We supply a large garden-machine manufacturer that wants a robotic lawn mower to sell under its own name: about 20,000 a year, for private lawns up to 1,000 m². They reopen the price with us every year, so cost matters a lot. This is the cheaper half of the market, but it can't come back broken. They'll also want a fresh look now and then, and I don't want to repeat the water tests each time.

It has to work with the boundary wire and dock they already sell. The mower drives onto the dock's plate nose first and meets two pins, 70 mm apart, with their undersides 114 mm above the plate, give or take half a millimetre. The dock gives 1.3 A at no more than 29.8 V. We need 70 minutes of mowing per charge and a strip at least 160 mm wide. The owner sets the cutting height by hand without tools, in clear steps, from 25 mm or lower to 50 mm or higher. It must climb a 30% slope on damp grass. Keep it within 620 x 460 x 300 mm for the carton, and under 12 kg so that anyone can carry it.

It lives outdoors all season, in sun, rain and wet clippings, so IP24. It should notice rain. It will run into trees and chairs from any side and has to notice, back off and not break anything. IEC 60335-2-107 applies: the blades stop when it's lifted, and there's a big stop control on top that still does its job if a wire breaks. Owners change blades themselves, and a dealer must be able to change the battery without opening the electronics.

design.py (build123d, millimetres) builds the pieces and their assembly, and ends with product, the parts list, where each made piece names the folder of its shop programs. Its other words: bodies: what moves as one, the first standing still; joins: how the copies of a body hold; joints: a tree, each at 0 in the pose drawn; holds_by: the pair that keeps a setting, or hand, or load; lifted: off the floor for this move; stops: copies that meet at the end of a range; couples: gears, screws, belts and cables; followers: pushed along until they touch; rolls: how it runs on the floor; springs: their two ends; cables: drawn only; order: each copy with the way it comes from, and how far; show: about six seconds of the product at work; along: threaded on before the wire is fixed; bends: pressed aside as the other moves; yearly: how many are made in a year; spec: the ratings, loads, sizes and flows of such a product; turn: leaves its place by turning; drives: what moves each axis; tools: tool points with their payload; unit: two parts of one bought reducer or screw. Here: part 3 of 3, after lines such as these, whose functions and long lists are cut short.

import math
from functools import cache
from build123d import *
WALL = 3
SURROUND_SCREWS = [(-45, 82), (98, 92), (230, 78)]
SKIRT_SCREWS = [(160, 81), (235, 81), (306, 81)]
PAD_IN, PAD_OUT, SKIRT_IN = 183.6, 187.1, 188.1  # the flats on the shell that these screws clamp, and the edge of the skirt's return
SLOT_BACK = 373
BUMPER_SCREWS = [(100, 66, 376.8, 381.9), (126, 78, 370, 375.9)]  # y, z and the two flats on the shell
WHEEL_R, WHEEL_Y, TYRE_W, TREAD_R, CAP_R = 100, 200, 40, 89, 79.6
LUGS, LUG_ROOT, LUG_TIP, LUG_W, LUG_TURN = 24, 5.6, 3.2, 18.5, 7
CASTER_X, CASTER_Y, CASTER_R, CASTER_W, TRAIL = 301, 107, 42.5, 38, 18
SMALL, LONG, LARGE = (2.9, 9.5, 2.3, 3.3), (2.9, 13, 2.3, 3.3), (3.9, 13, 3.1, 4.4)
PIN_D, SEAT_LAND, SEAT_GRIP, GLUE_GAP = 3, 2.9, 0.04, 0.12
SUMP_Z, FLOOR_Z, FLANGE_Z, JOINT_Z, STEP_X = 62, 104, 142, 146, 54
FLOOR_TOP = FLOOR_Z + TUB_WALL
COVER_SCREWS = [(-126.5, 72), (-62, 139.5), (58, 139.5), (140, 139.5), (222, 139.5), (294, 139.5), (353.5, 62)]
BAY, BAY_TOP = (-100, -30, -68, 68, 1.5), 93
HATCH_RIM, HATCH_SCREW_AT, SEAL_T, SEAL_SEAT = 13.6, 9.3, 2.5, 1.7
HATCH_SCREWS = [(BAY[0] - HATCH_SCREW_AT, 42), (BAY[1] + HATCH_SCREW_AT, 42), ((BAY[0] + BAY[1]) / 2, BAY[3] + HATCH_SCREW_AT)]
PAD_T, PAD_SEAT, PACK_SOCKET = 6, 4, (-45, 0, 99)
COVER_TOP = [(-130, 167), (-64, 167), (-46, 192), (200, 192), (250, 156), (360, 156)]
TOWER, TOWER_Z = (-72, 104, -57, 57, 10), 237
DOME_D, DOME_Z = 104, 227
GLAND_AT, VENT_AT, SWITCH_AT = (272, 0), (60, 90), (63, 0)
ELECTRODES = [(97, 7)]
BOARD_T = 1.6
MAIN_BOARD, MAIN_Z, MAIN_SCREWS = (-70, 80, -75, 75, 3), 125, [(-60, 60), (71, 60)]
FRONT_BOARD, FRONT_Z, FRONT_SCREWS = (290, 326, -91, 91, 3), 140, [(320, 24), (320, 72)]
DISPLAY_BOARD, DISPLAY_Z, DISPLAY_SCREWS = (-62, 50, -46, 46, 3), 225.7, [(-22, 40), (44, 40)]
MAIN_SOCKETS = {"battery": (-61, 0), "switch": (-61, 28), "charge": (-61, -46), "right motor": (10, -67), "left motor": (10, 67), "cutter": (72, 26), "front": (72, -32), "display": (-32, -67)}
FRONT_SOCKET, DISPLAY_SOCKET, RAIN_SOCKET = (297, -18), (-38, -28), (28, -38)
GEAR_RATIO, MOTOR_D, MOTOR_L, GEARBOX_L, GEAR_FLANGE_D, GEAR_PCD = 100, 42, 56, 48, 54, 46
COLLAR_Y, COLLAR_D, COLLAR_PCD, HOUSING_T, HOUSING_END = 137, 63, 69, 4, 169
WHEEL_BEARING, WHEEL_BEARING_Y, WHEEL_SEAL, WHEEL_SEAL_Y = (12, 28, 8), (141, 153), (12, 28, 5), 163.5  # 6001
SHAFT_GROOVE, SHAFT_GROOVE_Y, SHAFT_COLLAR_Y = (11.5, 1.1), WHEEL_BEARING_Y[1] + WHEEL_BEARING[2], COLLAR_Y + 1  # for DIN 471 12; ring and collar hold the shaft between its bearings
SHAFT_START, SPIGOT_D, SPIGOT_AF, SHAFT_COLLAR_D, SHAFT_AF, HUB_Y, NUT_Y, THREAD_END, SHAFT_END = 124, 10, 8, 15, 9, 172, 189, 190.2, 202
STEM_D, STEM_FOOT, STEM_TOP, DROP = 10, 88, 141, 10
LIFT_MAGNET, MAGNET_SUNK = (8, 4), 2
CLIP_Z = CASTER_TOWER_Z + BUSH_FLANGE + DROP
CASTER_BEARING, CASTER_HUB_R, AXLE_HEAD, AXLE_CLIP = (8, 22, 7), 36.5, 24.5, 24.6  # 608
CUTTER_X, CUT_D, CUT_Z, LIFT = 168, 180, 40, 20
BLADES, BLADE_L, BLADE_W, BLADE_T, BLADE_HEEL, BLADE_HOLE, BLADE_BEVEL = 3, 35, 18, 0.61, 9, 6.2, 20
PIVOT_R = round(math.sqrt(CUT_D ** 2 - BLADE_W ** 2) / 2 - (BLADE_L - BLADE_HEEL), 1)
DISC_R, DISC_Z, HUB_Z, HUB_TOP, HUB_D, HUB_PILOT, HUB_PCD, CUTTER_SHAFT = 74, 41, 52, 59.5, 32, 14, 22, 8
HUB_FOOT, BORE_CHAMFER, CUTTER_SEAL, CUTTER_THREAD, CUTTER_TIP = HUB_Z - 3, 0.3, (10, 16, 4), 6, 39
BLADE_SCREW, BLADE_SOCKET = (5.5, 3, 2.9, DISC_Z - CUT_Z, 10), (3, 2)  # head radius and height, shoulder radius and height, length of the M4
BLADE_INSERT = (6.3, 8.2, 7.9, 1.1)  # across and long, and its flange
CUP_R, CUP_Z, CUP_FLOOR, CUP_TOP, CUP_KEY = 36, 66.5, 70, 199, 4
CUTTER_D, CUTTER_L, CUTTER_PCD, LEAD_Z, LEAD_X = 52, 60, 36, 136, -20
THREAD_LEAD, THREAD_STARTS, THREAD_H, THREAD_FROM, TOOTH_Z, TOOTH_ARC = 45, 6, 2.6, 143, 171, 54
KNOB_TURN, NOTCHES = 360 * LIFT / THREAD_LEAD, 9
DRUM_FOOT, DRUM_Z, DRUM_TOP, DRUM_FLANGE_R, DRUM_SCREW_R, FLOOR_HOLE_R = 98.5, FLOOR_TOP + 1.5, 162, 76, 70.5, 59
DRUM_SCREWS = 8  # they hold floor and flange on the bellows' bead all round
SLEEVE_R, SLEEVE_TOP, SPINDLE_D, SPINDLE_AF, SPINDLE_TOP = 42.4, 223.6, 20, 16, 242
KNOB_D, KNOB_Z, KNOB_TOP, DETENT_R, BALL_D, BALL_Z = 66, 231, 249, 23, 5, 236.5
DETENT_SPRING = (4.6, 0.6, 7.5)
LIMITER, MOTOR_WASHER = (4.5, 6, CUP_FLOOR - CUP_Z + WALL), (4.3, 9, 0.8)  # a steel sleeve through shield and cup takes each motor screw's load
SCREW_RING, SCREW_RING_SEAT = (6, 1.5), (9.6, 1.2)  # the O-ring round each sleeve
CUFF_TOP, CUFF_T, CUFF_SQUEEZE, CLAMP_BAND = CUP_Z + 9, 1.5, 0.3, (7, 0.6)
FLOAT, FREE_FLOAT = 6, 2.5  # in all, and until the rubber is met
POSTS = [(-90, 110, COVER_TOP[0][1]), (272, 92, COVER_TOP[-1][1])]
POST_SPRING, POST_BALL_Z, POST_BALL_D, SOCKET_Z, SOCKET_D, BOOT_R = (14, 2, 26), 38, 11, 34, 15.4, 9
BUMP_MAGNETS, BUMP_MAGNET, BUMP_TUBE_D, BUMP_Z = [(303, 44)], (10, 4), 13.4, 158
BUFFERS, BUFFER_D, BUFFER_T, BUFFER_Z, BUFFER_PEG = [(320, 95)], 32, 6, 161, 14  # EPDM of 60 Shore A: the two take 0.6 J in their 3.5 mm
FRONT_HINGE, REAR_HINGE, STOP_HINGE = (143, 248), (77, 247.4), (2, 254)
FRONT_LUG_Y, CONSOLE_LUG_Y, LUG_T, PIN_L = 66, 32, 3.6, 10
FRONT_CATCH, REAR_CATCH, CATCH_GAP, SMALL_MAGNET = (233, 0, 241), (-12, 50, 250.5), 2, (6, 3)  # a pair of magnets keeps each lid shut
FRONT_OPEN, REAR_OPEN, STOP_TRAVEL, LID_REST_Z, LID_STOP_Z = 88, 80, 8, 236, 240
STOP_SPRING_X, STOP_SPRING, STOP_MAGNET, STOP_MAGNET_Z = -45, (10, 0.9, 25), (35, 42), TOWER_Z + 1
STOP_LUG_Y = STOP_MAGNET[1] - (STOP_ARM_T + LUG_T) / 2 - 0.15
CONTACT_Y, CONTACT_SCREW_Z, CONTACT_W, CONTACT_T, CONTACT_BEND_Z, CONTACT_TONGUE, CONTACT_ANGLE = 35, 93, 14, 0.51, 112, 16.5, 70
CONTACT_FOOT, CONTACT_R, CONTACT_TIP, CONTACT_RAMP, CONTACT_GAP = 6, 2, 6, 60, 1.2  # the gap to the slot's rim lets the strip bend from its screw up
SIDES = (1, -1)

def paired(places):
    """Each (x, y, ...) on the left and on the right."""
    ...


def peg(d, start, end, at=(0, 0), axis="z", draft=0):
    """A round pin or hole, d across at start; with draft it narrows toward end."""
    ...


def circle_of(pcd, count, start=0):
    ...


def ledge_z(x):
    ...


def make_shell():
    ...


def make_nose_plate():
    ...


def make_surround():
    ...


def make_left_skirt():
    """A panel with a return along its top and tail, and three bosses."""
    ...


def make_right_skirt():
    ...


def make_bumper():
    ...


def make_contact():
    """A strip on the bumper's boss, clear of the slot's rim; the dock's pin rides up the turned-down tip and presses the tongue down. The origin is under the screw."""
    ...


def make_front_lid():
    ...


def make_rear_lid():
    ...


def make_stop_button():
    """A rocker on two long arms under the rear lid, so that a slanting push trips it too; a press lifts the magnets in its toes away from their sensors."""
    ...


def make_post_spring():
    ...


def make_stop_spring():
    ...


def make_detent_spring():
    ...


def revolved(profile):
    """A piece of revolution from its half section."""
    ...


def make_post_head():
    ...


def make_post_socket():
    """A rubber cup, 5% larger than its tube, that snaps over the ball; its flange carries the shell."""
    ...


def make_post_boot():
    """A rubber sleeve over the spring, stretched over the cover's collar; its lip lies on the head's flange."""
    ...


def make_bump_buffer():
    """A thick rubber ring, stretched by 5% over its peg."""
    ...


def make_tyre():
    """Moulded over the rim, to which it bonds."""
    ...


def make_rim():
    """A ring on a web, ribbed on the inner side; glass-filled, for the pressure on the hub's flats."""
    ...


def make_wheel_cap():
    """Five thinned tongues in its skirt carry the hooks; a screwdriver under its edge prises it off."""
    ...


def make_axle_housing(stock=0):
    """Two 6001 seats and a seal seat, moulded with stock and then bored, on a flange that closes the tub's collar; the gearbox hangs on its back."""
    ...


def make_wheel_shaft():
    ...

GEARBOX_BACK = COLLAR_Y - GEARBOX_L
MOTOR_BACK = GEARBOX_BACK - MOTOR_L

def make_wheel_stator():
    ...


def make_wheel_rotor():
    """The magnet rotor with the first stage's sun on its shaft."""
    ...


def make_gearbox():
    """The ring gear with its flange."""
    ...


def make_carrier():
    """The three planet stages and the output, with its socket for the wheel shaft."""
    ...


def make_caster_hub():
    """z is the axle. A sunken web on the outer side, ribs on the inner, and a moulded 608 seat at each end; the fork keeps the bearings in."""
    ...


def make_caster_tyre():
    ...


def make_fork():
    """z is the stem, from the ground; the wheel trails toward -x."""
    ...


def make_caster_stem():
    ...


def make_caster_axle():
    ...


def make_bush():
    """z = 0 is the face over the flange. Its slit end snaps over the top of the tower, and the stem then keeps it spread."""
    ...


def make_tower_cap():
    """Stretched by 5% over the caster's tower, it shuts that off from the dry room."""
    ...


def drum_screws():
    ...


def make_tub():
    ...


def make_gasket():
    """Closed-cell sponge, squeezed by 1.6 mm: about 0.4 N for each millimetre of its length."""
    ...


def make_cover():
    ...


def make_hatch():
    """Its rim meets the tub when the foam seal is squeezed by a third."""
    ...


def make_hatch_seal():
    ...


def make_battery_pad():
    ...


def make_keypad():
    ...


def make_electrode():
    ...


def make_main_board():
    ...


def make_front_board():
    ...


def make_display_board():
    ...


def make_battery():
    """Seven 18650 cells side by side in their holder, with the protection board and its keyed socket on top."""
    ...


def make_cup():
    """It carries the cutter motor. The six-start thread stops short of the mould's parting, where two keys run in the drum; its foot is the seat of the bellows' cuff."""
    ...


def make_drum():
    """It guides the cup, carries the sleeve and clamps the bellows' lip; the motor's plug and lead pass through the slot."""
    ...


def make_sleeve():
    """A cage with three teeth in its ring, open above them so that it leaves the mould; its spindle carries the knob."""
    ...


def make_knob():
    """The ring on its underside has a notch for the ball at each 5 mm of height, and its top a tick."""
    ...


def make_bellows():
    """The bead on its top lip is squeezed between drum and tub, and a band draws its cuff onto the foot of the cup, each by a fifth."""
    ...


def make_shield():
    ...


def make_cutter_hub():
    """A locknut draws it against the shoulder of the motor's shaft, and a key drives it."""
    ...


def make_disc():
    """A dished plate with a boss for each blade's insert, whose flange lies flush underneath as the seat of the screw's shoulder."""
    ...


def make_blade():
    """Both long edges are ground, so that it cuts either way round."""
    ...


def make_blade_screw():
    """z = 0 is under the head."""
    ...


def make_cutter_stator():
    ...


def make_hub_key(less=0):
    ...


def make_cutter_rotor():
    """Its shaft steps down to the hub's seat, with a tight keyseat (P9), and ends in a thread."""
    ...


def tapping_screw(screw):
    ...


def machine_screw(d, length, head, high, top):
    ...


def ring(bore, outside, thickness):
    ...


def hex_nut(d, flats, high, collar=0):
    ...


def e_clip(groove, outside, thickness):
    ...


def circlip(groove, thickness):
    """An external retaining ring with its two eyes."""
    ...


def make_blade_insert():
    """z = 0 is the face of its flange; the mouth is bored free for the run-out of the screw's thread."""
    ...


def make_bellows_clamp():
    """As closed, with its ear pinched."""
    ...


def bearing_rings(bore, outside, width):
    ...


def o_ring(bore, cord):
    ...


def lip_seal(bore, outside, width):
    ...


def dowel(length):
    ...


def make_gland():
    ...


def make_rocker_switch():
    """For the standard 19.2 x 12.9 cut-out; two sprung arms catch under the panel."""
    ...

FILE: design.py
def make_vent():
    return revolved([(3, -10), (5.4, -10), (6, -9.4), (6, 0), (8.5, 0), (8.5, 4), (7, 6), (0, 6), (0, 3), (3, 3)])


# ---------------------------------------------------------------- assembly

FLIP = Rot(180, 0, 0)
HANDS = (("right", -1), ("left", 1))
CUTTER = Location((CUTTER_X, 0, 0))
DRIVES = [Location((0, 0, WHEEL_R), (-90 * side, 0, 0)) for _, side in HANDS]
TURNED = [at * Rot(0, 0, LUG_TURN) for at in DRIVES]
CASTERS = [Location((CASTER_X, side * CASTER_Y, 0)) for _, side in HANDS]
CASTER_WHEELS = [at * Location((-TRAIL, 0, CASTER_R), (-90 * side, 0, 0)) for at, (_, side) in zip(CASTERS, HANDS)]
BLADE_PIVOTS = [CUTTER * Rot(0, 0, 360 * k / BLADES) * Pos(PIVOT_R, 0, 0) for k in range(BLADES)]
POST_FEET = paired(POSTS)
BEARING_Z = (CASTER_W / 2 - CASTER_BEARING[2], -CASTER_W / 2)
DETENT = (CUTTER_X + DETENT_R, 0)
MOTOR_SCREWS = [CUTTER * Pos(*at) for at in circle_of(CUTTER_PCD, 4, 45)]
GEARBOX_SCREWS = [at * Pos(*hole, COLLAR_Y + HOUSING_T) for at in DRIVES for hole in circle_of(GEAR_PCD, 4)]
CONTACT_X = SLOT_BACK - CONTACT_GAP


def lift(z):
    return Pos(0, 0, z)


def along_y(x, y, z, side):
    """A place whose z points to that side."""
    return Location((x, side * y, z), (-90 * side, 0, 0))


if __name__ == "__main__":
    small, long, large = tapping_screw(SMALL), tapping_screw(LONG), tapping_screw(LARGE)
    wheel_inner, wheel_outer = bearing_rings(*WHEEL_BEARING)
    caster_inner, caster_outer = bearing_rings(*CASTER_BEARING)
    small_magnet, lift_magnet, bump_magnet = peg(SMALL_MAGNET[0], 0, SMALL_MAGNET[1]), peg(LIFT_MAGNET[0], 0, LIFT_MAGNET[1]), peg(BUMP_MAGNET[0], 0, BUMP_MAGNET[1])
    assembly = Compound(children=[
        Location() * make_tub(),  # Tub-1
        Location() * make_gasket(),  # Gasket-1
        Location() * make_cover(),  # Cover-1
        *[Pos(*at, JOINT_Z + WALL) * large for at in paired(COVER_SCREWS)],  # Cover screw
        Location() * make_battery(),  # Battery-1
        lift(BAY_TOP - PAD_T) * make_battery_pad(),  # Battery pad-1
        lift(SUMP_Z - SEAL_SEAT) * make_hatch_seal(),  # Hatch seal-1
        Location() * make_hatch(),  # Hatch-1
        *[Pos(*at, SUMP_Z - SEAL_SEAT - WALL) * FLIP * large for at in paired(HATCH_SCREWS)],  # Hatch screw
        lift(MAIN_Z) * make_main_board(),  # Main board-1
        lift(FRONT_Z) * make_front_board(),  # Front board-1
        lift(DISPLAY_Z) * make_display_board(),  # Display board-1
        *[Pos(*at, z + BOARD_T) * small for screws, z in ((MAIN_SCREWS, MAIN_Z), (FRONT_SCREWS, FRONT_Z)) for at in paired(screws)],  # Board screw
        *[Pos(*at, DISPLAY_Z) * FLIP * small for at in paired(DISPLAY_SCREWS)],  # Display screw
        lift(TOWER_Z) * make_keypad(),  # Keypad-1
        Location((*SWITCH_AT, TOWER_Z), (0, 0, 90)) * make_rocker_switch(),  # Main switch-1
        *[Pos(*at, TOWER_Z) * make_electrode() for at in paired(ELECTRODES)],  # Rain electrode
        Pos(*GLAND_AT, COVER_TOP[-1][1]) * make_gland(),  # Cable gland-1
        *[Pos(*at, z - WALL) * FLIP * hex_nut(12, 18, 6) for at, z in ((GLAND_AT, COVER_TOP[-1][1]), (VENT_AT, COVER_TOP[2][1]))],  # Gland nut
        Pos(*VENT_AT, COVER_TOP[2][1]) * make_vent(),  # Vent-1
        Location() * make_rear_lid(),  # Rear lid-1
        Location() * make_stop_button(),  # Stop button-1
        *[along_y(x, y - 3, z, side) * dowel(PIN_L) for (x, z), y in ((REAR_HINGE, CONSOLE_LUG_Y), (STOP_HINGE, STOP_LUG_Y)) for side in SIDES],  # Console pin
        Pos(STOP_SPRING_X, 0, TOWER_Z) * make_stop_spring(),  # Stop spring-1
        *[Pos(*at, STOP_MAGNET_Z) * small_magnet for at in paired([STOP_MAGNET])],  # Stop magnet
        *[Pos(x, y, z + dz) * small_magnet for x, y, z in (REAR_CATCH, FRONT_CATCH) for dz in (-SMALL_MAGNET[1], CATCH_GAP)],  # Lid magnet

        *[at * make_axle_housing() for at in DRIVES],  # Axle housing
        *[at * lift(COLLAR_Y + 0.77) * o_ring(56, 2) for at in DRIVES],  # Housing O-ring
        *[at * Pos(*hole, COLLAR_Y + HOUSING_T) * large for at in DRIVES for hole in circle_of(COLLAR_PCD, 4, 45)],  # Housing screw
        *[at * make_wheel_stator() for at in DRIVES],  # Wheel motor stator
        *[at * make_wheel_rotor() for at in DRIVES],  # Wheel motor rotor
        *[at * make_gearbox() for at in DRIVES],  # Gearbox ring
        *[at * make_carrier() for at in TURNED],  # Gearbox carrier
        *[at * ring(4.1, 7.2, 1) for at in GEARBOX_SCREWS],  # Sealing washer
        *[at * lift(1) * machine_screw(4, 10, 7, 4, 6.3) for at in GEARBOX_SCREWS],  # Gearbox screw
        *[at * lift(z) * wheel_outer for at in DRIVES for z in WHEEL_BEARING_Y],  # Wheel bearing outer ring
        *[at * lift(z) * wheel_inner for at in DRIVES for z in WHEEL_BEARING_Y],  # Wheel bearing inner ring
        *[at * lift(WHEEL_SEAL_Y) * lip_seal(*WHEEL_SEAL) for at in DRIVES],  # Wheel seal
        *[at * make_wheel_shaft() for at in TURNED],  # Wheel shaft
        *[at * lift(SHAFT_GROOVE_Y + 0.05) * circlip(SHAFT_GROOVE[0], 1) for at in TURNED],  # Shaft clip
        *[at * lift(WHEEL_Y) * make_rim() for at in TURNED],  # Rim
        *[at * lift(WHEEL_Y) * make_tyre() for at in TURNED],  # Tyre
        *[at * lift(NUT_Y) * ring(8.4, 16, 1.6) for at in DRIVES],  # Wheel washer
        *[at * lift(NUT_Y + 1.6) * hex_nut(8, 13, 6.8, 2.4) for at in DRIVES],  # Wheel nut
        *[at * lift(WHEEL_Y) * make_wheel_cap() for at in TURNED],  # Wheel cap

        *[at * lift(FLOOR_Z) * make_bush() for at in CASTERS],  # Caster bush
        *[at * make_fork() for at in CASTERS],  # Caster fork
        *[at * make_caster_stem() for at in CASTERS],  # Caster stem
        *[at * lift(CLIP_Z) * e_clip(8, 16, 1) for at in CASTERS],  # Stem clip
        *[at * lift(STEM_TOP - MAGNET_SUNK) * lift_magnet for at in CASTERS],  # Lift magnet
        *[at * make_tower_cap() for at in CASTERS],  # Tower cap
        *[at * make_caster_hub() for at in CASTER_WHEELS],  # Caster hub
        *[at * make_caster_tyre() for at in CASTER_WHEELS],  # Caster tyre
        *[at * lift(z) * caster_outer for at in CASTER_WHEELS for z in BEARING_Z],  # Caster bearing outer ring
        *[at * lift(z) * caster_inner for at in CASTER_WHEELS for z in BEARING_Z],  # Caster bearing inner ring
        *[at * lift(z) * ring(8.1, 12, 1) for at in CASTER_WHEELS for z in (CASTER_W / 2, -CASTER_W / 2 - 1)],  # Caster shim
        *[at * lift(-BEARING_Z[0]) * ring(8.1, 11, 2 * BEARING_Z[0]) for at in CASTER_WHEELS],  # Caster spacer
        *[at * make_caster_axle() for at in CASTER_WHEELS],  # Caster axle
        *[at * lift(-AXLE_CLIP - 0.92) * e_clip(7, 14, 0.9) for at in CASTER_WHEELS],  # Axle clip

        CUTTER * make_drum(),  # Guide drum-1
        *[Pos(*at, DRUM_Z + 3.4) * large for at in drum_screws()],  # Drum screw
        CUTTER * make_bellows(),  # Bellows-1
        CUTTER * lift(CUP_Z + 0.4) * make_bellows_clamp(),  # Bellows clamp-1
        CUTTER * make_cup(),  # Motor cup-1
        CUTTER * make_sleeve(),  # Height sleeve-1
        CUTTER * lift(KNOB_Z - 1.7) * o_ring(SPINDLE_D, 2),  # Spindle O-ring-1
        CUTTER * make_knob(),  # Height knob-1
        CUTTER * lift(SPINDLE_TOP + 2.5) * large,  # Knob screw-1
        Pos(*DETENT, BALL_Z) * Sphere(BALL_D / 2),  # Detent ball-1
        Pos(*DETENT, BALL_Z - BALL_D / 2 - DETENT_SPRING[2]) * make_detent_spring(),  # Detent spring-1
        CUTTER * lift(CUP_Z - 3.2) * lip_seal(*CUTTER_SEAL),  # Cutter seal-1
        CUTTER * make_cutter_stator(),  # Cutter motor stator-1
        CUTTER * make_cutter_rotor(),  # Cutter motor rotor-1
        CUTTER * make_shield(),  # Blade shield-1
        *[at * lift(CUP_FLOOR - SCREW_RING_SEAT[1] / 2) * o_ring(*SCREW_RING) for at in MOTOR_SCREWS],  # Screw O-ring
        *[at * lift(CUP_Z - WALL) * ring(*LIMITER) for at in MOTOR_SCREWS],  # Limiter sleeve
        *[at * lift(CUP_Z - WALL) * FLIP * ring(*MOTOR_WASHER) for at in MOTOR_SCREWS],  # Motor washer
        *[at * lift(CUP_Z - WALL - MOTOR_WASHER[2]) * FLIP * machine_screw(4, 14, 7.6, 2.2, 3.1) for at in MOTOR_SCREWS],  # Motor screw
        CUTTER * make_cutter_hub(),  # Cutter hub-1
        CUTTER * make_hub_key(),  # Hub key-1
        CUTTER * lift(HUB_FOOT) * FLIP * ring(6.4, 12, 1.6),  # Hub washer-1
        CUTTER * lift(HUB_FOOT - 1.6) * FLIP * hex_nut(CUTTER_THREAD, 10, 5.2, 1.8),  # Hub nut-1
        CUTTER * make_disc(),  # Blade disc-1
        *[CUTTER * Pos(*at, HUB_Z - 3) * FLIP * machine_screw(4, 10, 7.6, 2.2, 3.1) for at in circle_of(HUB_PCD, 3, 60)],  # Disc screw
        *[at * lift(CUT_Z) * make_blade() for at in BLADE_PIVOTS],  # Blade
        *[at * lift(CUT_Z) * FLIP * make_blade_screw() for at in BLADE_PIVOTS],  # Blade screw
        *[at * lift(DISC_Z) * make_blade_insert() for at in BLADE_PIVOTS],  # Blade insert

        *[Pos(*foot) * make_post_spring() for foot in POST_FEET],  # Post spring
        *[Pos(*foot) * make_post_head() for foot in POST_FEET],  # Post head
        *[Pos(*foot) * make_post_boot() for foot in POST_FEET],  # Post boot
        *[Pos(*foot) * make_post_socket() for foot in POST_FEET],  # Post socket
        *[Pos(*at, BUFFER_Z) * make_bump_buffer() for at in paired(BUFFERS)],  # Bump buffer
        Location() * make_shell(),  # Shell-1
        *[Pos(*at, BUMP_Z) * bump_magnet for at in paired(BUMP_MAGNETS)],  # Bump magnet
        Location() * make_surround(),  # Surround-1
        *[Pos(*at, ledge_z(at[0]) - WALL) * FLIP * small for at in paired(SURROUND_SCREWS)],  # Surround screw
        Location() * make_front_lid(),  # Front lid-1
        *[along_y(FRONT_HINGE[0], FRONT_LUG_Y - 3, FRONT_HINGE[1], side) * dowel(PIN_L) for side in SIDES],  # Lid pin
        Location() * make_nose_plate(),  # Nose plate-1
        Location() * make_left_skirt(),  # Left skirt-1
        Location() * make_right_skirt(),  # Right skirt-1
        *[along_y(x, -PAD_IN, z, -side) * small for side in SIDES for x, z in SKIRT_SCREWS],  # Skirt screw
        Location() * make_bumper(),  # Bumper-1
        *[Location((x, side * y, z), (0, -90, 0)) * long for y, z, x, _ in BUMPER_SCREWS for side in SIDES],  # Bumper screw
        *[Pos(CONTACT_X, side * CONTACT_Y, CONTACT_SCREW_Z) * make_contact() for side in SIDES],  # Charging contact
        *[Location((CONTACT_X - CONTACT_T, side * CONTACT_Y, CONTACT_SCREW_Z), (0, -90, 0)) * small for side in SIDES],  # Contact screw
    ])


# ---------------------------------------------------------------- product

RED, WHITE, GREY, SMOKE, BLACK = "#f0362a plastic", "white plastic", "#5b5b60 plastic", "#4a4648 plastic", "#2e2e31 plastic"
GEARMOTOR = "42 mm brushless motor 24 V 20 W 3300 rpm with Hall sensors and planetary gearbox 100:1"
CUTTER_MOTOR = "52 mm brushless motor 24 V 50 W 3200 rpm with Hall sensors, keyed 8 mm shaft end with M6 thread"
ABOVE, BELOW = [0, 0, 1], [0, 0, -1]


def made(name, material, finish, **more):
    return {name: {"folder": name.lower().replace(" ", "_"), "material": material, "finish": finish, **more}}


def bought(what, *names, **more):
    return {name: {"bought": what, **more} for name in names}


def copies(name, *numbers):
    """copies("Pin", 3) is Pin-1 to Pin-3; copies("Pin", 3, 4) is Pin-3 to Pin-4."""
    return [f"{name}-{n}" for n in range(1 if len(numbers) == 1 else numbers[0], numbers[-1] + 1)]


def nth(n, *names):
    return [f"{name}-{n}" for name in names]


def two(n, name):
    return copies(name, 2 * n - 1, 2 * n)


def put(names, way=None, travel=40, **more):
    return {"put": [names] if isinstance(names, str) else names, **({"from": way, "travel": travel} if way else {}), **more}


def tapped(places, start, end, d=4, pitch=0.7):
    return [{"male": False, "d": d, "pitch": pitch, "from": [*at, start], "to": [*at, end]} for at in places]


def hinge(name, on, at, axis, **more):
    return {"name": name, "type": "hinge", "on": on, "moves": name, "at": list(at), "axis": axis, **more}


def slide(name, on, moves, at, axis, low, high, **more):
    return {"name": name, "type": "slide", "on": on, "moves": moves, "at": list(at), "axis": axis, "range": [low, high], **more}


def wire(d, finish, *points):
    """A lead through (x, y, z), or (body, x, y, z) off the chassis; it runs on through each point the way that its neighbours lie."""
    spots = [p if isinstance(p[0], str) else ("chassis", *p) for p in points]
    places = [Vector(*spot[1:]) for spot in spots]
    ways = [((places[k] - places[max(k - 1, 0)]).normalized() if k else Vector()) + ((places[k + 1] - places[k]).normalized() if k + 1 < len(places) else Vector()) for k in range(len(places))]
    return {"d": d, "finish": finish, "through": [[spot[0], list(spot[1:]), [round(v, 2) for v in way.normalized()]] for spot, way in zip(spots, ways)]}


def plug(name):
    """The last points of a lead, down into its socket on the main board."""
    return [(*MAIN_SOCKETS[name], MAIN_Z + 16), (*MAIN_SOCKETS[name], MAIN_Z + BOARD_T)]


def drive_steps(n, side):
    out, inward = [0, side, 0], [0, -side, 0]
    rings = lambda k: nth(k, "Wheel bearing outer ring", "Wheel bearing inner ring")
    return [
        {"group": f"drive {n}", "steps": [put(f"Axle housing-{n}"), put(rings(2 * n - 1), inward, 20), put(rings(2 * n), out, 25), put(f"Wheel shaft-{n}", inward, 70), put(f"Shaft clip-{n}", out, 45), put(f"Wheel seal-{n}", out, 45),
                                          put(nth(n, "Gearbox ring", "Gearbox carrier", "Wheel motor stator", "Wheel motor rotor"), inward, 20), put(copies("Sealing washer", 4 * n - 3, 4 * n), out, 40), put(copies("Gearbox screw", 4 * n - 3, 4 * n), out, 40), put(f"Housing O-ring-{n}", inward, 110)]},
        put(f"@drive {n}", out, 120), put(copies("Housing screw", 4 * n - 3, 4 * n), out, 40)]

def caster_steps(n, side):
    out, inward = [0, side, 0], [0, -side, 0]
    rings = lambda k: nth(k, "Caster bearing outer ring", "Caster bearing inner ring")
    return [
        put(f"Caster bush-{n}", BELOW, 30),
        {"group": f"caster wheel {n}", "steps": [put(f"Caster hub-{n}"), put(f"Caster tyre-{n}", out, 45), put(rings(2 * n - 1), out, 15), put(f"Caster spacer-{n}", inward, 35), put(rings(2 * n), inward, 15), put(f"Caster shim-{2 * n - 1}", out, 10), put(f"Caster shim-{2 * n}", inward, 10)]},
        {"group": f"caster {n}", "steps": [put(f"Caster fork-{n}"), put(f"Caster stem-{n}", BELOW, 110), put(f"Lift magnet-{n}", ABOVE, 10), put(f"@caster wheel {n}", BELOW, 60), put(f"Caster axle-{n}", out, 60), put(f"Axle clip-{n}", [-1, 0, 0], 15)]},
        put(f"@caster {n}", BELOW, 60), put(f"Stem clip-{n}", [-1, 0, 0], 14), put(f"Tower cap-{n}", ABOVE, 35)]


def wheel_steps(n, side):
    out = [0, side, 0]
    return [{"group": f"wheel {n}", "steps": [put(f"Rim-{n}"), put(f"Tyre-{n}", out, 45)]}, put(f"@wheel {n}", out, 50), put(f"Wheel washer-{n}", out, 20), put(f"Wheel nut-{n}", out, 20), put(f"Wheel cap-{n}", out, 20)]


product = {
    "name": "Robotic lawn mower",
    "yearly": 20000,
    "pieces": {
        **made("Shell", "ASA", RED), **made("Surround", "ASA", WHITE), **made("Nose plate", "ASA", WHITE), **made("Stop button", "ASA", "#e8242a plastic"),
        **made("Bumper", "PP", GREY), **made("Left skirt", "PP", GREY), **made("Right skirt", "PP", GREY), **made("Front lid", "PC", SMOKE), **made("Rear lid", "PC", SMOKE),
        **made("Tub", "PC-ABS", BLACK), **made("Cover", "PC-ABS", BLACK), **made("Hatch", "PC-ABS", BLACK),
        **made("Keypad", "PET", "clear", flexible=True),
        **made("Gasket", "foam", "light grey foam"), **made("Hatch seal", "foam", "black foam"), **made("Battery pad", "foam", "black foam"),  # closed-cell EPDM sponge
        **made("Main board", "FR4", "green"), **made("Front board", "FR4", "green"), **made("Display board", "FR4", "green"),
        **made("Rain electrode", "stainless steel 304", "stainless steel"), **made("Charging contact", "phosphor bronze", "nickel", flexible=True),
        **made("Tyre", "TPE", "#2b2b2d rubber"), **made("Rim", "PP-GF30", BLACK), **made("Wheel cap", "ASA", WHITE), **made("Axle housing", "PA6-GF30", BLACK),
        **made("Wheel shaft", "stainless steel 303", "stainless steel", threads=[{"male": True, "d": 8, "pitch": 1.25, "from": [0, 0, THREAD_END], "to": [0, 0, SHAFT_END]}]),
        **made("Caster fork", "PA6-GF30", BLACK), **made("Caster hub", "PP", "#383436 plastic"), **made("Caster tyre", "TPE", "#383436 rubber"), **made("Caster bush", "acetal (POM)", WHITE), **made("Tower cap", "TPE", "black rubber"),
        **made("Caster stem", "stainless steel 304", "stainless steel"), **made("Caster axle", "stainless steel 304", "stainless steel"),
        **made("Guide drum", "PP-GF30", BLACK), **made("Motor cup", "PA6-GF30", BLACK), **made("Height sleeve", "acetal (POM)", WHITE), **made("Height knob", "ASA", BLACK), **made("Bellows", "rubber EPDM", "black rubber"),
        **made("Blade shield", "PP-GF30", BLACK), **made("Blade disc", "PA6-GF30", BLACK), **made("Blade", "stainless steel 420", "stainless steel"),
        **made("Cutter hub", "aluminium 6061-T6", "aluminium", threads=tapped(circle_of(HUB_PCD, 3, 60), HUB_Z, HUB_TOP)),
        # the blade screws get a locking patch on the thread (DIN 267-28)
        **made("Blade screw", "stainless steel 304", "stainless steel", threads=[{"male": True, "d": 4, "pitch": 0.7, "from": [0, 0, -BLADE_SCREW[3] - 1], "to": [0, 0, -BLADE_SCREW[3] - BLADE_SCREW[4]]}]),
        **made("Post spring", "stainless steel 304", "stainless steel"), **made("Stop spring", "stainless steel 304", "stainless steel"), **made("Detent spring", "stainless steel 304", "stainless steel"),
        **made("Post head", "acetal (POM)", BLACK), **made("Post socket", "rubber EPDM", "black rubber"), **made("Post boot", "rubber EPDM", "black rubber"), **made("Bump buffer", "rubber EPDM", "black rubber"),
        **bought(GEARMOTOR, "Wheel motor stator", finish="black paint", material="steel", grams=340), **bought(GEARMOTOR, "Wheel motor rotor", finish="steel", material="steel", grams=100),
        **bought(GEARMOTOR, "Gearbox ring", finish="steel", material="steel", grams=240, threads=tapped(circle_of(GEAR_PCD, 4), COLLAR_Y, COLLAR_Y - 7)), **bought(GEARMOTOR, "Gearbox carrier", finish="steel", material="steel", grams=220),
        **bought(CUTTER_MOTOR, "Cutter motor stator", finish="aluminium", material="steel", grams=450, threads=tapped(circle_of(CUTTER_PCD, 4, 45), CUP_FLOOR, CUP_FLOOR + 8)),
        **bought(CUTTER_MOTOR, "Cutter motor rotor", finish="steel", material="steel", grams=160, threads=[{"male": True, "d": CUTTER_THREAD, "pitch": 1, "from": [0, 0, HUB_FOOT], "to": [0, 0, CUTTER_TIP]}]),
        **bought("lithium-ion battery pack 7S1P 18650, 25.2 V (28 V label) 3 Ah, with protection board, thermistor and fuse", "Battery", finish="blue plastic", material="PVC", grams=520),
        **{f"{place} bearing {part} ring": {"bought": f"sealed ball bearing {size}-2RS", "finish": "steel", "material": "steel", "grams": grams}
           for place, size, rings in (("Wheel", 6001, (15.5, 6.5)), ("Caster", 608, (8.5, 3.5))) for part, grams in zip(("outer", "inner"), rings)},
        **bought("radial shaft seal {} x {} x {} NBR".format(*WHEEL_SEAL), "Wheel seal", finish="black rubber", material="rubber NBR", grams=5), **bought("radial shaft seal {} x {} x {} NBR".format(*CUTTER_SEAL), "Cutter seal", finish="black rubber", material="rubber NBR", grams=2),
        **bought("ORING 56x2", "Housing O-ring"), **bought(f"ORING {SPINDLE_D}x2", "Spindle O-ring"), **bought("ORING {}x{}".format(*SCREW_RING), "Screw O-ring"),
        **bought("bonded sealing washer M4, 4.1 x 7.2 x 1, with NBR lip", "Sealing washer", finish="stainless steel", material="stainless steel 304", grams=0.2),
        **bought(f"TAPPING {LARGE[0]}x{LARGE[1]}", "Cover screw", "Hatch screw", "Housing screw", "Drum screw", "Knob screw", finish="stainless steel"),
        **bought(f"TAPPING {SMALL[0]}x{SMALL[1]}", "Board screw", "Display screw", "Surround screw", "Skirt screw", "Contact screw", finish="stainless steel"), **bought(f"TAPPING {LONG[0]}x{LONG[1]}", "Bumper screw", finish="stainless steel"),
        # these three kinds come with a locking patch on the thread (DIN 267-28), and the motor screws with their washers captive
        **bought("ISO4762 M4x10", "Gearbox screw", finish="stainless steel"), **bought("ISO7380 M4x14", "Motor screw", finish="stainless steel"), **bought("ISO7380 M4x10", "Disc screw", finish="stainless steel"), **bought("ISO7089 M4", "Motor washer", finish="stainless steel"),
        **bought("compression limiter for M4, {} x {} x {}".format(*LIMITER), "Limiter sleeve", finish="stainless steel", material="stainless steel 304", grams=0.6),
        **bought("ISO7040 M6", "Hub nut", finish="stainless steel"), **bought("ISO7089 M6", "Hub washer", finish="stainless steel"), **bought("parallel key DIN 6885 A 2 x 2 x 8", "Hub key", finish="stainless steel", material="stainless steel 304", grams=0.2),
        **bought("flanged knurled brass heat-set insert M4, {} x {}".format(*BLADE_INSERT), "Blade insert", finish="brass", material="brass C360", grams=1.4, threads=tapped([(0, 0)], BLADE_INSERT[3], BLADE_INSERT[1])),
        **bought("stepless ear clamp 76, band {} x {}".format(*CLAMP_BAND), "Bellows clamp", finish="stainless steel", material="stainless steel 304", grams=9, flexible=True),
        **bought("external retaining ring (circlip) DIN 471 12 x 1", "Shaft clip", finish="stainless steel", material="stainless spring steel 301", grams=0.5, flexible=True),
        **bought("ISO7040 M8", "Wheel nut", finish="stainless steel"), **bought("ISO7089 M8", "Wheel washer", finish="stainless steel"), **bought("ISO4035 M12x1.5", "Gland nut"),
        **bought("DIN6799 8", "Stem clip", finish="stainless steel"), **bought("DIN6799 7", "Axle clip", finish="stainless steel"), **bought("shim ring DIN 988 8 x 12 x 1", "Caster shim", finish="stainless steel", material="stainless steel 304", grams=0.5),
        **bought("bearing spacer sleeve 8.1 x 11 x 24", "Caster spacer", finish="stainless steel", material="stainless steel 304", grams=8),
        **bought(f"part-knurled hinge pin {PIN_D} x {PIN_L}", "Console pin", "Lid pin", finish="stainless steel", material="stainless steel 304", grams=0.6),
        **bought(f"BALL {BALL_D}", "Detent ball", finish="stainless steel"),
        **bought("MAGNET {}x{}".format(*SMALL_MAGNET), "Stop magnet", "Lid magnet"), **bought("MAGNET {}x{}".format(*LIFT_MAGNET), "Lift magnet"), **bought("MAGNET {}x{}".format(*BUMP_MAGNET), "Bump magnet"),
        **bought("GLAND M12", "Cable gland"),  # with a flat seal, and an insert with two 2 mm holes for the charging leads
        **bought("sealed snap-in rocker switch 10 A 30 V, IP65, with panel gasket", "Main switch", finish="black plastic", material="PA6", grams=5),
        **bought("screw-in membrane vent M12 x 1.5 with O-ring, IP67", "Vent", finish="black plastic", material="PA6", grams=2, threads=[{"male": True, "d": 12, "pitch": 1.5, "from": [0, 0, 0], "to": [0, 0, -10]}]),
    },
    "bodies": {
        "chassis": ["Tub-1"],
        **{name: parts for n, (hand, _) in enumerate(HANDS, 1) for name, parts in {
            f"{hand} wheel": nth(n, "Wheel shaft", "Shaft clip", "Gearbox carrier", "Rim", "Tyre", "Wheel washer", "Wheel nut", "Wheel cap") + two(n, "Wheel bearing inner ring"),
            f"{hand} rotor": nth(n, "Wheel motor rotor"),
            f"{hand} caster": nth(n, "Caster fork", "Caster stem", "Stem clip", "Lift magnet", "Caster axle", "Axle clip", "Caster spacer") + two(n, "Caster shim") + two(n, "Caster bearing inner ring"),
            f"{hand} caster wheel": nth(n, "Caster hub", "Caster tyre") + two(n, "Caster bearing outer ring")}.items()},
        "height knob": nth(1, "Height sleeve", "Height knob", "Knob screw"),
        "detent": ["Detent ball-1"],
        "motor cup": nth(1, "Motor cup", "Cutter seal", "Cutter motor stator", "Blade shield", "Bellows clamp") + copies("Motor screw", 4) + copies("Motor washer", 4) + copies("Limiter sleeve", 4) + copies("Screw O-ring", 4),
        "cutter": nth(1, "Cutter motor rotor", "Cutter hub", "Hub key", "Hub washer", "Hub nut", "Blade disc") + copies("Disc screw", 3) + copies("Blade screw", BLADES) + copies("Blade insert", BLADES),
        **{f"blade {n}": [f"Blade-{n}"] for n in range(1, BLADES + 1)},
        "posts": copies("Post spring", 4),
        "shell": nth(3, "Lid magnet") + nth(1, "Shell", "Surround", "Nose plate", "Left skirt", "Right skirt", "Bumper") + copies("Post head", 4) + copies("Post socket", 4) + copies("Bump magnet", 2) + copies("Surround screw", 6) + copies("Skirt screw", 6)
        + copies("Bumper screw", 4) + copies("Charging contact", 2) + copies("Contact screw", 2),
        "front lid": ["Front lid-1", "Lid magnet-4", *copies("Lid pin", 2)],
        "rear lid": ["Rear lid-1", "Lid magnet-2"],
        "stop button": ["Stop button-1", *copies("Stop magnet", 2)],
    },
    # Buffers, tower caps, boots and sockets are rubber, stretched on or squeezed in, and the blades' inserts are pressed in hot
    "joins": [
        *[join for n in (1, 2) for join in [
            *[[ring, f"Axle housing-{n}", "press"] for ring in two(n, "Wheel bearing outer ring") + nth(n, "Wheel seal")], *[[ring, f"Caster hub-{n}", "press"] for ring in two(n, "Caster bearing outer ring")],
            [f"Caster bush-{n}", "Tub-1", "snap"], [f"Tower cap-{n}", "Tub-1", "press"],
            [f"Shaft clip-{n}", f"Wheel shaft-{n}", "snap"], [f"Bump buffer-{n}", "Cover-1", "press"],
            [f"Tyre-{n}", f"Rim-{n}", "overmould"], [f"Wheel cap-{n}", f"Rim-{n}", "snap"], [f"Caster tyre-{n}", f"Caster hub-{n}", "overmould"], [f"Caster stem-{n}", f"Caster fork-{n}", "press"],
            [f"Stem clip-{n}", f"Caster stem-{n}", "snap"], [f"Axle clip-{n}", f"Caster axle-{n}", "snap"], [f"Lift magnet-{n}", f"Caster stem-{n}", "glue"], [f"Stop magnet-{n}", "Stop button-1", "glue"],
            [f"Bump magnet-{n}", "Shell-1", "glue"], [f"Rain electrode-{n}", "Cover-1", "glue"], [f"Lid pin-{n}", "Front lid-1", "press"]]],
        *[[pin, "Cover-1", "press"] for pin in copies("Console pin", 4)],
        *[[magnet, holder, "glue"] for magnet, holder in zip(copies("Lid magnet", 4), nth(1, "Cover", "Rear lid", "Shell", "Front lid"))],
        *[join for n in range(1, 5) for join in [[f"Post socket-{n}", "Shell-1", "press"], [f"Post head-{n}", f"Post socket-{n}", "snap"], [f"Post boot-{n}", "Cover-1", "press"]]],
        ["Keypad-1", "Cover-1", "glue"], ["Main switch-1", "Cover-1", "snap"], ["Battery pad-1", "Tub-1", "glue"], ["Hatch seal-1", "Hatch-1", "glue"], ["Nose plate-1", "Shell-1", "glue"], ["Cutter seal-1", "Motor cup-1", "press"],
        *[[sleeve, "Motor cup-1", "press"] for sleeve in copies("Limiter sleeve", 4)], *[[insert, "Blade disc-1", "press"] for insert in copies("Blade insert", BLADES)], ["Hub key-1", "Cutter motor rotor-1", "press"],
    ],
    "joints": [
        *[joint for hand, side in HANDS for joint in [
            hinge(f"{hand} wheel", "chassis", (0, side * WHEEL_BEARING_Y[1], WHEEL_R), [0, 1, 0]),
            hinge(f"{hand} rotor", "chassis", (0, side * GEARBOX_BACK, WHEEL_R), [0, 1, 0]),
            # the swivel is endless; the stem drops by its own weight when the nose is lifted
            {"name": f"{hand} caster", "type": "turn-slide", "on": "chassis", "moves": f"{hand} caster", "at": [CASTER_X, side * CASTER_Y, FLOOR_Z], "axis": ABOVE, "range": {"slide": [-DROP, 0], "turn": [-180, 180]}, "lifted": True, "holds_by": "load"},
            hinge(f"{hand} caster wheel", f"{hand} caster", (CASTER_X - TRAIL, side * CASTER_Y, CASTER_R), [0, 1, 0])]],
        hinge("height knob", "chassis", (CUTTER_X, 0, DOME_Z), ABOVE, range=[-KNOB_TURN, KNOB_TURN], holds_by=["Detent ball-1", "Height knob-1"]),
        slide("detent", "chassis", "detent", (*DETENT, BALL_Z), ABOVE, -1.2, 0),
        slide("cutting height", "chassis", "motor cup", (CUTTER_X, 0, DRUM_Z), ABOVE, -LIFT, LIFT),
        hinge("cutter", "motor cup", (CUTTER_X, 0, CUP_FLOOR), ABOVE),
        *[hinge(f"blade {n}", "cutter", tuple((at * lift(CUT_Z)).position), ABOVE) for n, at in enumerate(BLADE_PIVOTS, 1)],
        # the shell has no guide: it stands on four coil springs, which bend whichever way it is pushed
        slide("shell x", "chassis", "posts", POST_FEET[2], [1, 0, 0], -FLOAT, FLOAT),
        slide("shell y", "posts", "shell", POST_FEET[2], [0, 1, 0], -FLOAT, FLOAT),
        hinge("front lid", "shell", (FRONT_HINGE[0], 0, FRONT_HINGE[1]), [0, -1, 0], range=[0, FRONT_OPEN], holds_by="hand"),
        hinge("rear lid", "chassis", (REAR_HINGE[0], 0, REAR_HINGE[1]), [0, 1, 0], range=[0, REAR_OPEN], holds_by="hand"),
        hinge("stop button", "chassis", (STOP_HINGE[0], 0, STOP_HINGE[1]), [0, -1, 0], range=[0, STOP_TRAVEL]),
    ],
    "stops": [
        *[{"joint": "height knob", "at": at, "between": ["Height sleeve-1", "Guide drum-1"]} for at in (-KNOB_TURN, KNOB_TURN)],
        *[{"joint": joint, "at": at, "between": ["Shell-1", "Cover-1"]} for joint in ("shell x", "shell y") for at in (-FLOAT, FLOAT)],
        *[{"joint": "stop button", "at": at, "between": ["Stop button-1", "Cover-1"]} for at in (0, STOP_TRAVEL)],
        *[{"joint": "rear lid", "at": at, "between": ["Rear lid-1", "Cover-1"]} for at in (0, REAR_OPEN)],
        *[{"joint": "front lid", "at": at, "between": ["Front lid-1", "Shell-1"]} for at in (0, FRONT_OPEN)],
    ],
    "couples": [
        *[{"follows": f"{hand} rotor", "drive": f"{hand} wheel", "ratio": GEAR_RATIO, "between": nth(n, "Wheel motor rotor", "Gearbox carrier"), "unit": True} for n, (hand, _) in enumerate(HANDS, 1)],
        {"follows": "cutting height", "drive": "height knob", "ratio": -THREAD_LEAD / 360, "starts": THREAD_STARTS, "between": ["Motor cup-1", "Height sleeve-1"]},
    ],
    "bends": [[buffer, "Shell-1"] for buffer in copies("Bump buffer", 2)],
    "followers": [{"joint": "detent", "between": ["Detent ball-1", "Height knob-1"], "toward": 1}],
    "springs": [
        {"copy": "Stop spring-1", "from": ["chassis", [STOP_SPRING_X, 0, TOWER_Z]], "to": ["stop button", [STOP_SPRING_X, 0, TOWER_Z + STOP_SPRING[2]]]},
        {"copy": "Detent spring-1", "from": ["chassis", [*DETENT, BALL_Z - BALL_D / 2 - DETENT_SPRING[2]]], "to": ["detent", [*DETENT, BALL_Z - BALL_D / 2]]},
        *[{"copy": f"{name}-{n}", "from": ["chassis", [x, y, z]], "to": ["shell", [x, y, z + POST_SPRING[2]]]} for n, (x, y, z) in enumerate(POST_FEET, 1) for name in ("Post spring", "Post boot")],
        {"copy": "Bellows-1", "from": ["chassis", [CUTTER_X, 0, FLOOR_TOP]], "to": ["motor cup", [CUTTER_X, 0, CUP_Z]]},
    ],
    "rolls": {"along": [1, 0, 0], "wheels": [pair for n, (hand, _) in enumerate(HANDS, 1) for pair in ([f"{hand} wheel", f"Tyre-{n}"], [f"{hand} caster wheel", f"Caster tyre-{n}"])]},
    "drives": [
        *[{"joint": f"{hand} wheel", "by": nth(n, "Wheel motor stator", "Wheel motor rotor"), "rated": 3, "peak": 6, "speed": 198, "brake": False} for n, (hand, _) in enumerate(HANDS, 1)],
        {"joint": "cutter", "by": ["Cutter motor stator-1", "Cutter motor rotor-1"], "rated": 0.15, "peak": 0.3, "speed": 19200, "brake": False},
    ],
    "tools": [{"on": "Blade disc-1", "at": [CUTTER_X, 0, CUT_Z], "payload_kg": 0}],
    # Rails: VBAT, 25.2 V (29.4 V full) from the pack through the 10 A fuse and the main switch, 5 A rated and 9 A peak.
    #        VM, the same through the stop circuit's MOSFET, for the three drivers. VLOGIC, 0.2 A through a diode from the switch or from the dock, feeds two step-down converters that the controller turns off when the pack is flat:
    #        +12 V, 60 mA from an LM2594 for the drivers' gates, so that they still brake after a stop, and +5 V, 0.5 A from an LM2596; +3.3 V, 0.15 A from an AMS1117; 3 V from the clock cell.
    # Charging: the dock's adapter gives 1.3 A and 29.8 V at most. They pass a 3 A fuse, a shunt, a MOSFET and a diode; the MOSFET is off until the controller turns it on, between 0 and 45 C, and goes off again at 0.15 A. A 2k2 bleeder keeps the open contacts dead.
    # Wheel motors, 1.1 A rated and 2.2 A peak: a DRV8312 each (3.5 A, 6.5 A peak; limited to 2.4 A) and three Hall inputs, by an 8-core lead. Cutter motor, 2.3 A and 4.6 A: the third DRV8312, limited to 4.9 A. They brake by shorting their windings.
    # Stop button: while its two magnets lie over their Hall sensors, two open collectors on the display board hold two lines low. A press, a lost magnet or any broken core lets a line rise, which clears a latch and cuts VM until a new start.
    #        Keys, display and rain electrodes report by UART. All go by the 6-way flat cable.
    # Boundary coils, lift sensors and two pairs of bump sensors: six analogue inputs, by the 8-way flat cable. Tilt sensor, radio and buzzer are on the main board; the pack's thermistor is the third core of its lead.
    # The display, switch and charging leads are long enough to be plugged in with the cover held 170 mm up, and fold away under it.
    # The pack's lead has slack to unplug it outside the hatch, and the charging leads pull off the contacts' tabs from below, so that the shell lifts away.
    "cables": [
        wire(4, "red rubber", PACK_SOCKET, (-46, 0, 108), (-60, 9, 115), (-80, 28, 112), (-98, 22, 117), (-100, 4, 134), (-90, 0, 151), (-75, 0, 157), *plug("battery")),
        *[wire(4.6, "black rubber", (0, side * MOTOR_BACK, WHEEL_R), (0, side * 27, WHEEL_R), (17, side * 11, WHEEL_R), (34, side * 27, WHEEL_R), (35, side * 72, 104), (32, side * 96, 122), (20, side * 99, 146), (10, side * 83, 159), *plug(f"{hand} motor"))
          for hand, side in HANDS],
        wire(4.6, "black rubber", *[("motor cup", CUTTER_X + LEAD_X, y, z) for y, z in ((-10, CUP_FLOOR + CUTTER_L), (10, LEAD_Z), (30, LEAD_Z), (52, LEAD_Z))], (138, 92, 146), (110, 102, 160), (86, 74, 168), (73, 42, 161), *plug("cutter")),
        wire(1.2, "light grey plastic", (*FRONT_SOCKET, FRONT_Z), (*FRONT_SOCKET, FRONT_Z - 10), (288, -22, 124), (262, -42, 124), (228, -78, 126), (CUTTER_X, -98, 126), (108, -72, 136), (82, -37, 151), *plug("front")),
        wire(1.2, "light grey plastic", (*DISPLAY_SOCKET, DISPLAY_Z), (*DISPLAY_SOCKET, DISPLAY_Z - 18), (-26, -31, 196), (20, -34, 195), (66, -38, 193), (80, -42, 184), (66, -47, 174), (20, -53, 172), (-18, -62, 168), (-30, -66, 156), *plug("display")),
        wire(3.6, "red rubber", (*SWITCH_AT, TOWER_Z - 17), (*SWITCH_AT, TOWER_Z - 30), (49, 0, 193), (-20, 0, 193), (-34, 14, 192), (-20, 28, 190), (30, 26, 185), (44, 38, 179), (30, 50, 173), (-20, 42, 167), (-47, 30, 159), *plug("switch")),
        *[wire(2, finish, ("shell", CONTACT_X - 1.3, side * CONTACT_Y, CONTACT_SCREW_Z - CONTACT_FOOT - 4), ("shell", 368, side * 25, 88), ("shell", 365, side * 16, 116), (365, side * 8, 146), (346, side * 3, 176), (312, side * 1.2, 190), (284, side * 1.2, 193),
               *[(GLAND_AT[0], side * 1.2, z) for z in (181, 164, 148)], (266, side * 1.2 - 5, 138), (250, side * 1.2 - 24, 138), (226, side * 1.2 - 48, 144), (CUTTER_X, side * 1.2 - 66, 150), (96, side * 1.2 - 24, 166), (-10, side * 1.2 - 22, 162), (-48, side * 1.2 - 42, 156), *plug("charge"))
          for side, finish in ((1, "red rubber"), (-1, "black rubber"))],
        *[wire(1.4, "white plastic", (x, y, TOWER_Z - 11), (x, y, TOWER_Z - 18), (80, y / 2 - 24, 208), (44, y / 5 - 38, 207), (*RAIN_SOCKET, DISPLAY_Z - 10), (*RAIN_SOCKET, DISPLAY_Z)) for x, y in paired(ELECTRODES)],
    ],
    "order": [
        put("Tub-1"), put("Bellows-1", ABOVE, 90),
        {"group": "cutter motor", "steps": [put("Motor cup-1"), put(["Cutter seal-1", *copies("Limiter sleeve", 4)], ABOVE, 140), put(copies("Screw O-ring", 4), ABOVE, 140), put(["Cutter motor stator-1", "Cutter motor rotor-1"], ABOVE, 165)]},
        put("@cutter motor", ABOVE, 100), put("Guide drum-1", ABOVE, 110), put(copies("Drum screw", DRUM_SCREWS), ABOVE, 55), put("Bellows clamp-1", BELOW, 40), put("Hub key-1", [1, 0, 0], 10),
        put("Blade shield-1", BELOW, 40), put(copies("Motor washer", 4), BELOW, 35), put(copies("Motor screw", 4), BELOW, 40),
        put("Height sleeve-1", ABOVE, 45, lead=THREAD_LEAD, at=[CUTTER_X, 0, 0]), put("Cutter hub-1", BELOW, 25), put("Hub washer-1", BELOW, 15), put("Hub nut-1", BELOW, 15),
        *[step for n, (_, side) in enumerate(HANDS, 1) for step in drive_steps(n, side) + caster_steps(n, side)],
        put(["Main board-1", "Front board-1"], ABOVE, 30), put(copies("Board screw", 8), ABOVE, 30), put("Gasket-1", ABOVE, 20),
        {"group": "cover", "steps": [
            put("Cover-1"), put("Display board-1", BELOW, 90), put(copies("Display screw", 4), BELOW, 90), put(nth(1, "Keypad", "Main switch", "Vent", "Cable gland") + copies("Rain electrode", 2), ABOVE, 25), put(copies("Gland nut", 2), BELOW, 15), put("Lid magnet-1", ABOVE, 10),
            put("Stop spring-1", ABOVE, 15), {"group": "stop button", "steps": [put("Stop button-1"), put(copies("Stop magnet", 2), ABOVE, 15)]}, put("@stop button", ABOVE, 35), put("Console pin-3", [0, 1, 0], 30), put("Console pin-4", [0, -1, 0], 30),
            {"group": "rear lid", "steps": [put("Rear lid-1"), put("Lid magnet-2", BELOW, 10)]}, put("@rear lid", ABOVE, 30), put("Console pin-1", [0, 1, 0], 40), put("Console pin-2", [0, -1, 0], 40)]},
        put("@cover", ABOVE, 110), put(copies("Cover screw", 14), ABOVE, 20),
        put(["Spindle O-ring-1", "Detent spring-1"], ABOVE, 20), put("Detent ball-1", ABOVE, 10), put("Height knob-1", ABOVE, 20), put("Knob screw-1", ABOVE, 20),
        put(copies("Post spring", 4), ABOVE, 10), put(copies("Post head", 4), ABOVE, 10), put(copies("Post boot", 4), ABOVE, 45), put(copies("Bump buffer", 2), ABOVE, 12),
        *[step for n, (_, side) in enumerate(HANDS, 1) for step in wheel_steps(n, side)],
        {"group": "shell", "steps": [
            put("Shell-1"), put(["Nose plate-1", "Lid magnet-3"], ABOVE, 20), put(copies("Post socket", 4) + copies("Bump magnet", 2), BELOW, 20),
            put("Left skirt-1", [0, 1, 0], 20), put(copies("Skirt screw", 3), [0, -1, 0], 20), put("Right skirt-1", [0, -1, 0], 20), put(copies("Skirt screw", 4, 6), [0, 1, 0], 20),
            {"group": "bumper", "steps": [put("Bumper-1"), put(copies("Charging contact", 2), [-1, 0, 0], 25), put(copies("Contact screw", 2), [-1, 0, 0], 20)]}, put("@bumper", [1, 0, 0], 80), put(copies("Bumper screw", 4), [-1, 0, 0], 20),
            {"group": "front lid", "steps": [put("Front lid-1"), put("Lid magnet-4", BELOW, 10)]}, put("@front lid", ABOVE, 30), put("Lid pin-1", [0, 1, 0], 15), put("Lid pin-2", [0, -1, 0], 15),
            put("Surround-1", ABOVE, 55), put(copies("Surround screw", 6), BELOW, 20)]},
        put("@shell", ABOVE, 240),
        {"group": "disc", "steps": [put("Blade disc-1"), put(copies("Blade insert", BLADES), BELOW, 12), put(copies("Blade", BLADES), BELOW, 10), put(copies("Blade screw", BLADES), BELOW, 15)]},
        put("@disc", BELOW, 30), put(copies("Disc screw", 3), BELOW, 25),
        put("Battery pad-1", BELOW, 40), put("Battery-1", BELOW, 40), {"group": "hatch", "steps": [put("Hatch-1"), put("Hatch seal-1", ABOVE, 10)]}, put("@hatch", BELOW, 20), put(copies("Hatch screw", 2 * len(HATCH_SCREWS)), BELOW, 20),
    ],
    "show": [
        {"move": {"front lid": FRONT_OPEN, "rear lid": REAR_OPEN}, "seconds": 0.8},
        {"move": {"height knob": KNOB_TURN * 0.75}, "seconds": 0.8},
        {"move": {"front lid": 0, "rear lid": 0}, "seconds": 0.7},
        {"move": {"roll": 450, "cutter": 2880}, "seconds": 2, "steady": True},
        {"move": {"shell x": -FLOAT}, "seconds": 0.2},
        {"move": {"shell x": 0, "roll": 150, "cutter": 4680, "right caster.turn": 180, "left caster.turn": 180}, "seconds": 1.3},
        {"move": {"stop button": STOP_TRAVEL}, "seconds": 0.3},
        {"move": {"stop button": 0}, "seconds": 0.3},
    ],
    "spec": {"grams": 10400, "size": [555, 414, 273], "volts": 25.2, "watts": 65, "ip": 24, "run_hours": 1.17,
             "work": [{"drive": "height knob", "by": "hand", "out": "cutting height", "travel": 2 * LIFT, "newtons": 12}],
             "loads": [{"joint": f"{hand} wheel", "newton_metres": 5} for hand, _ in HANDS]},
}
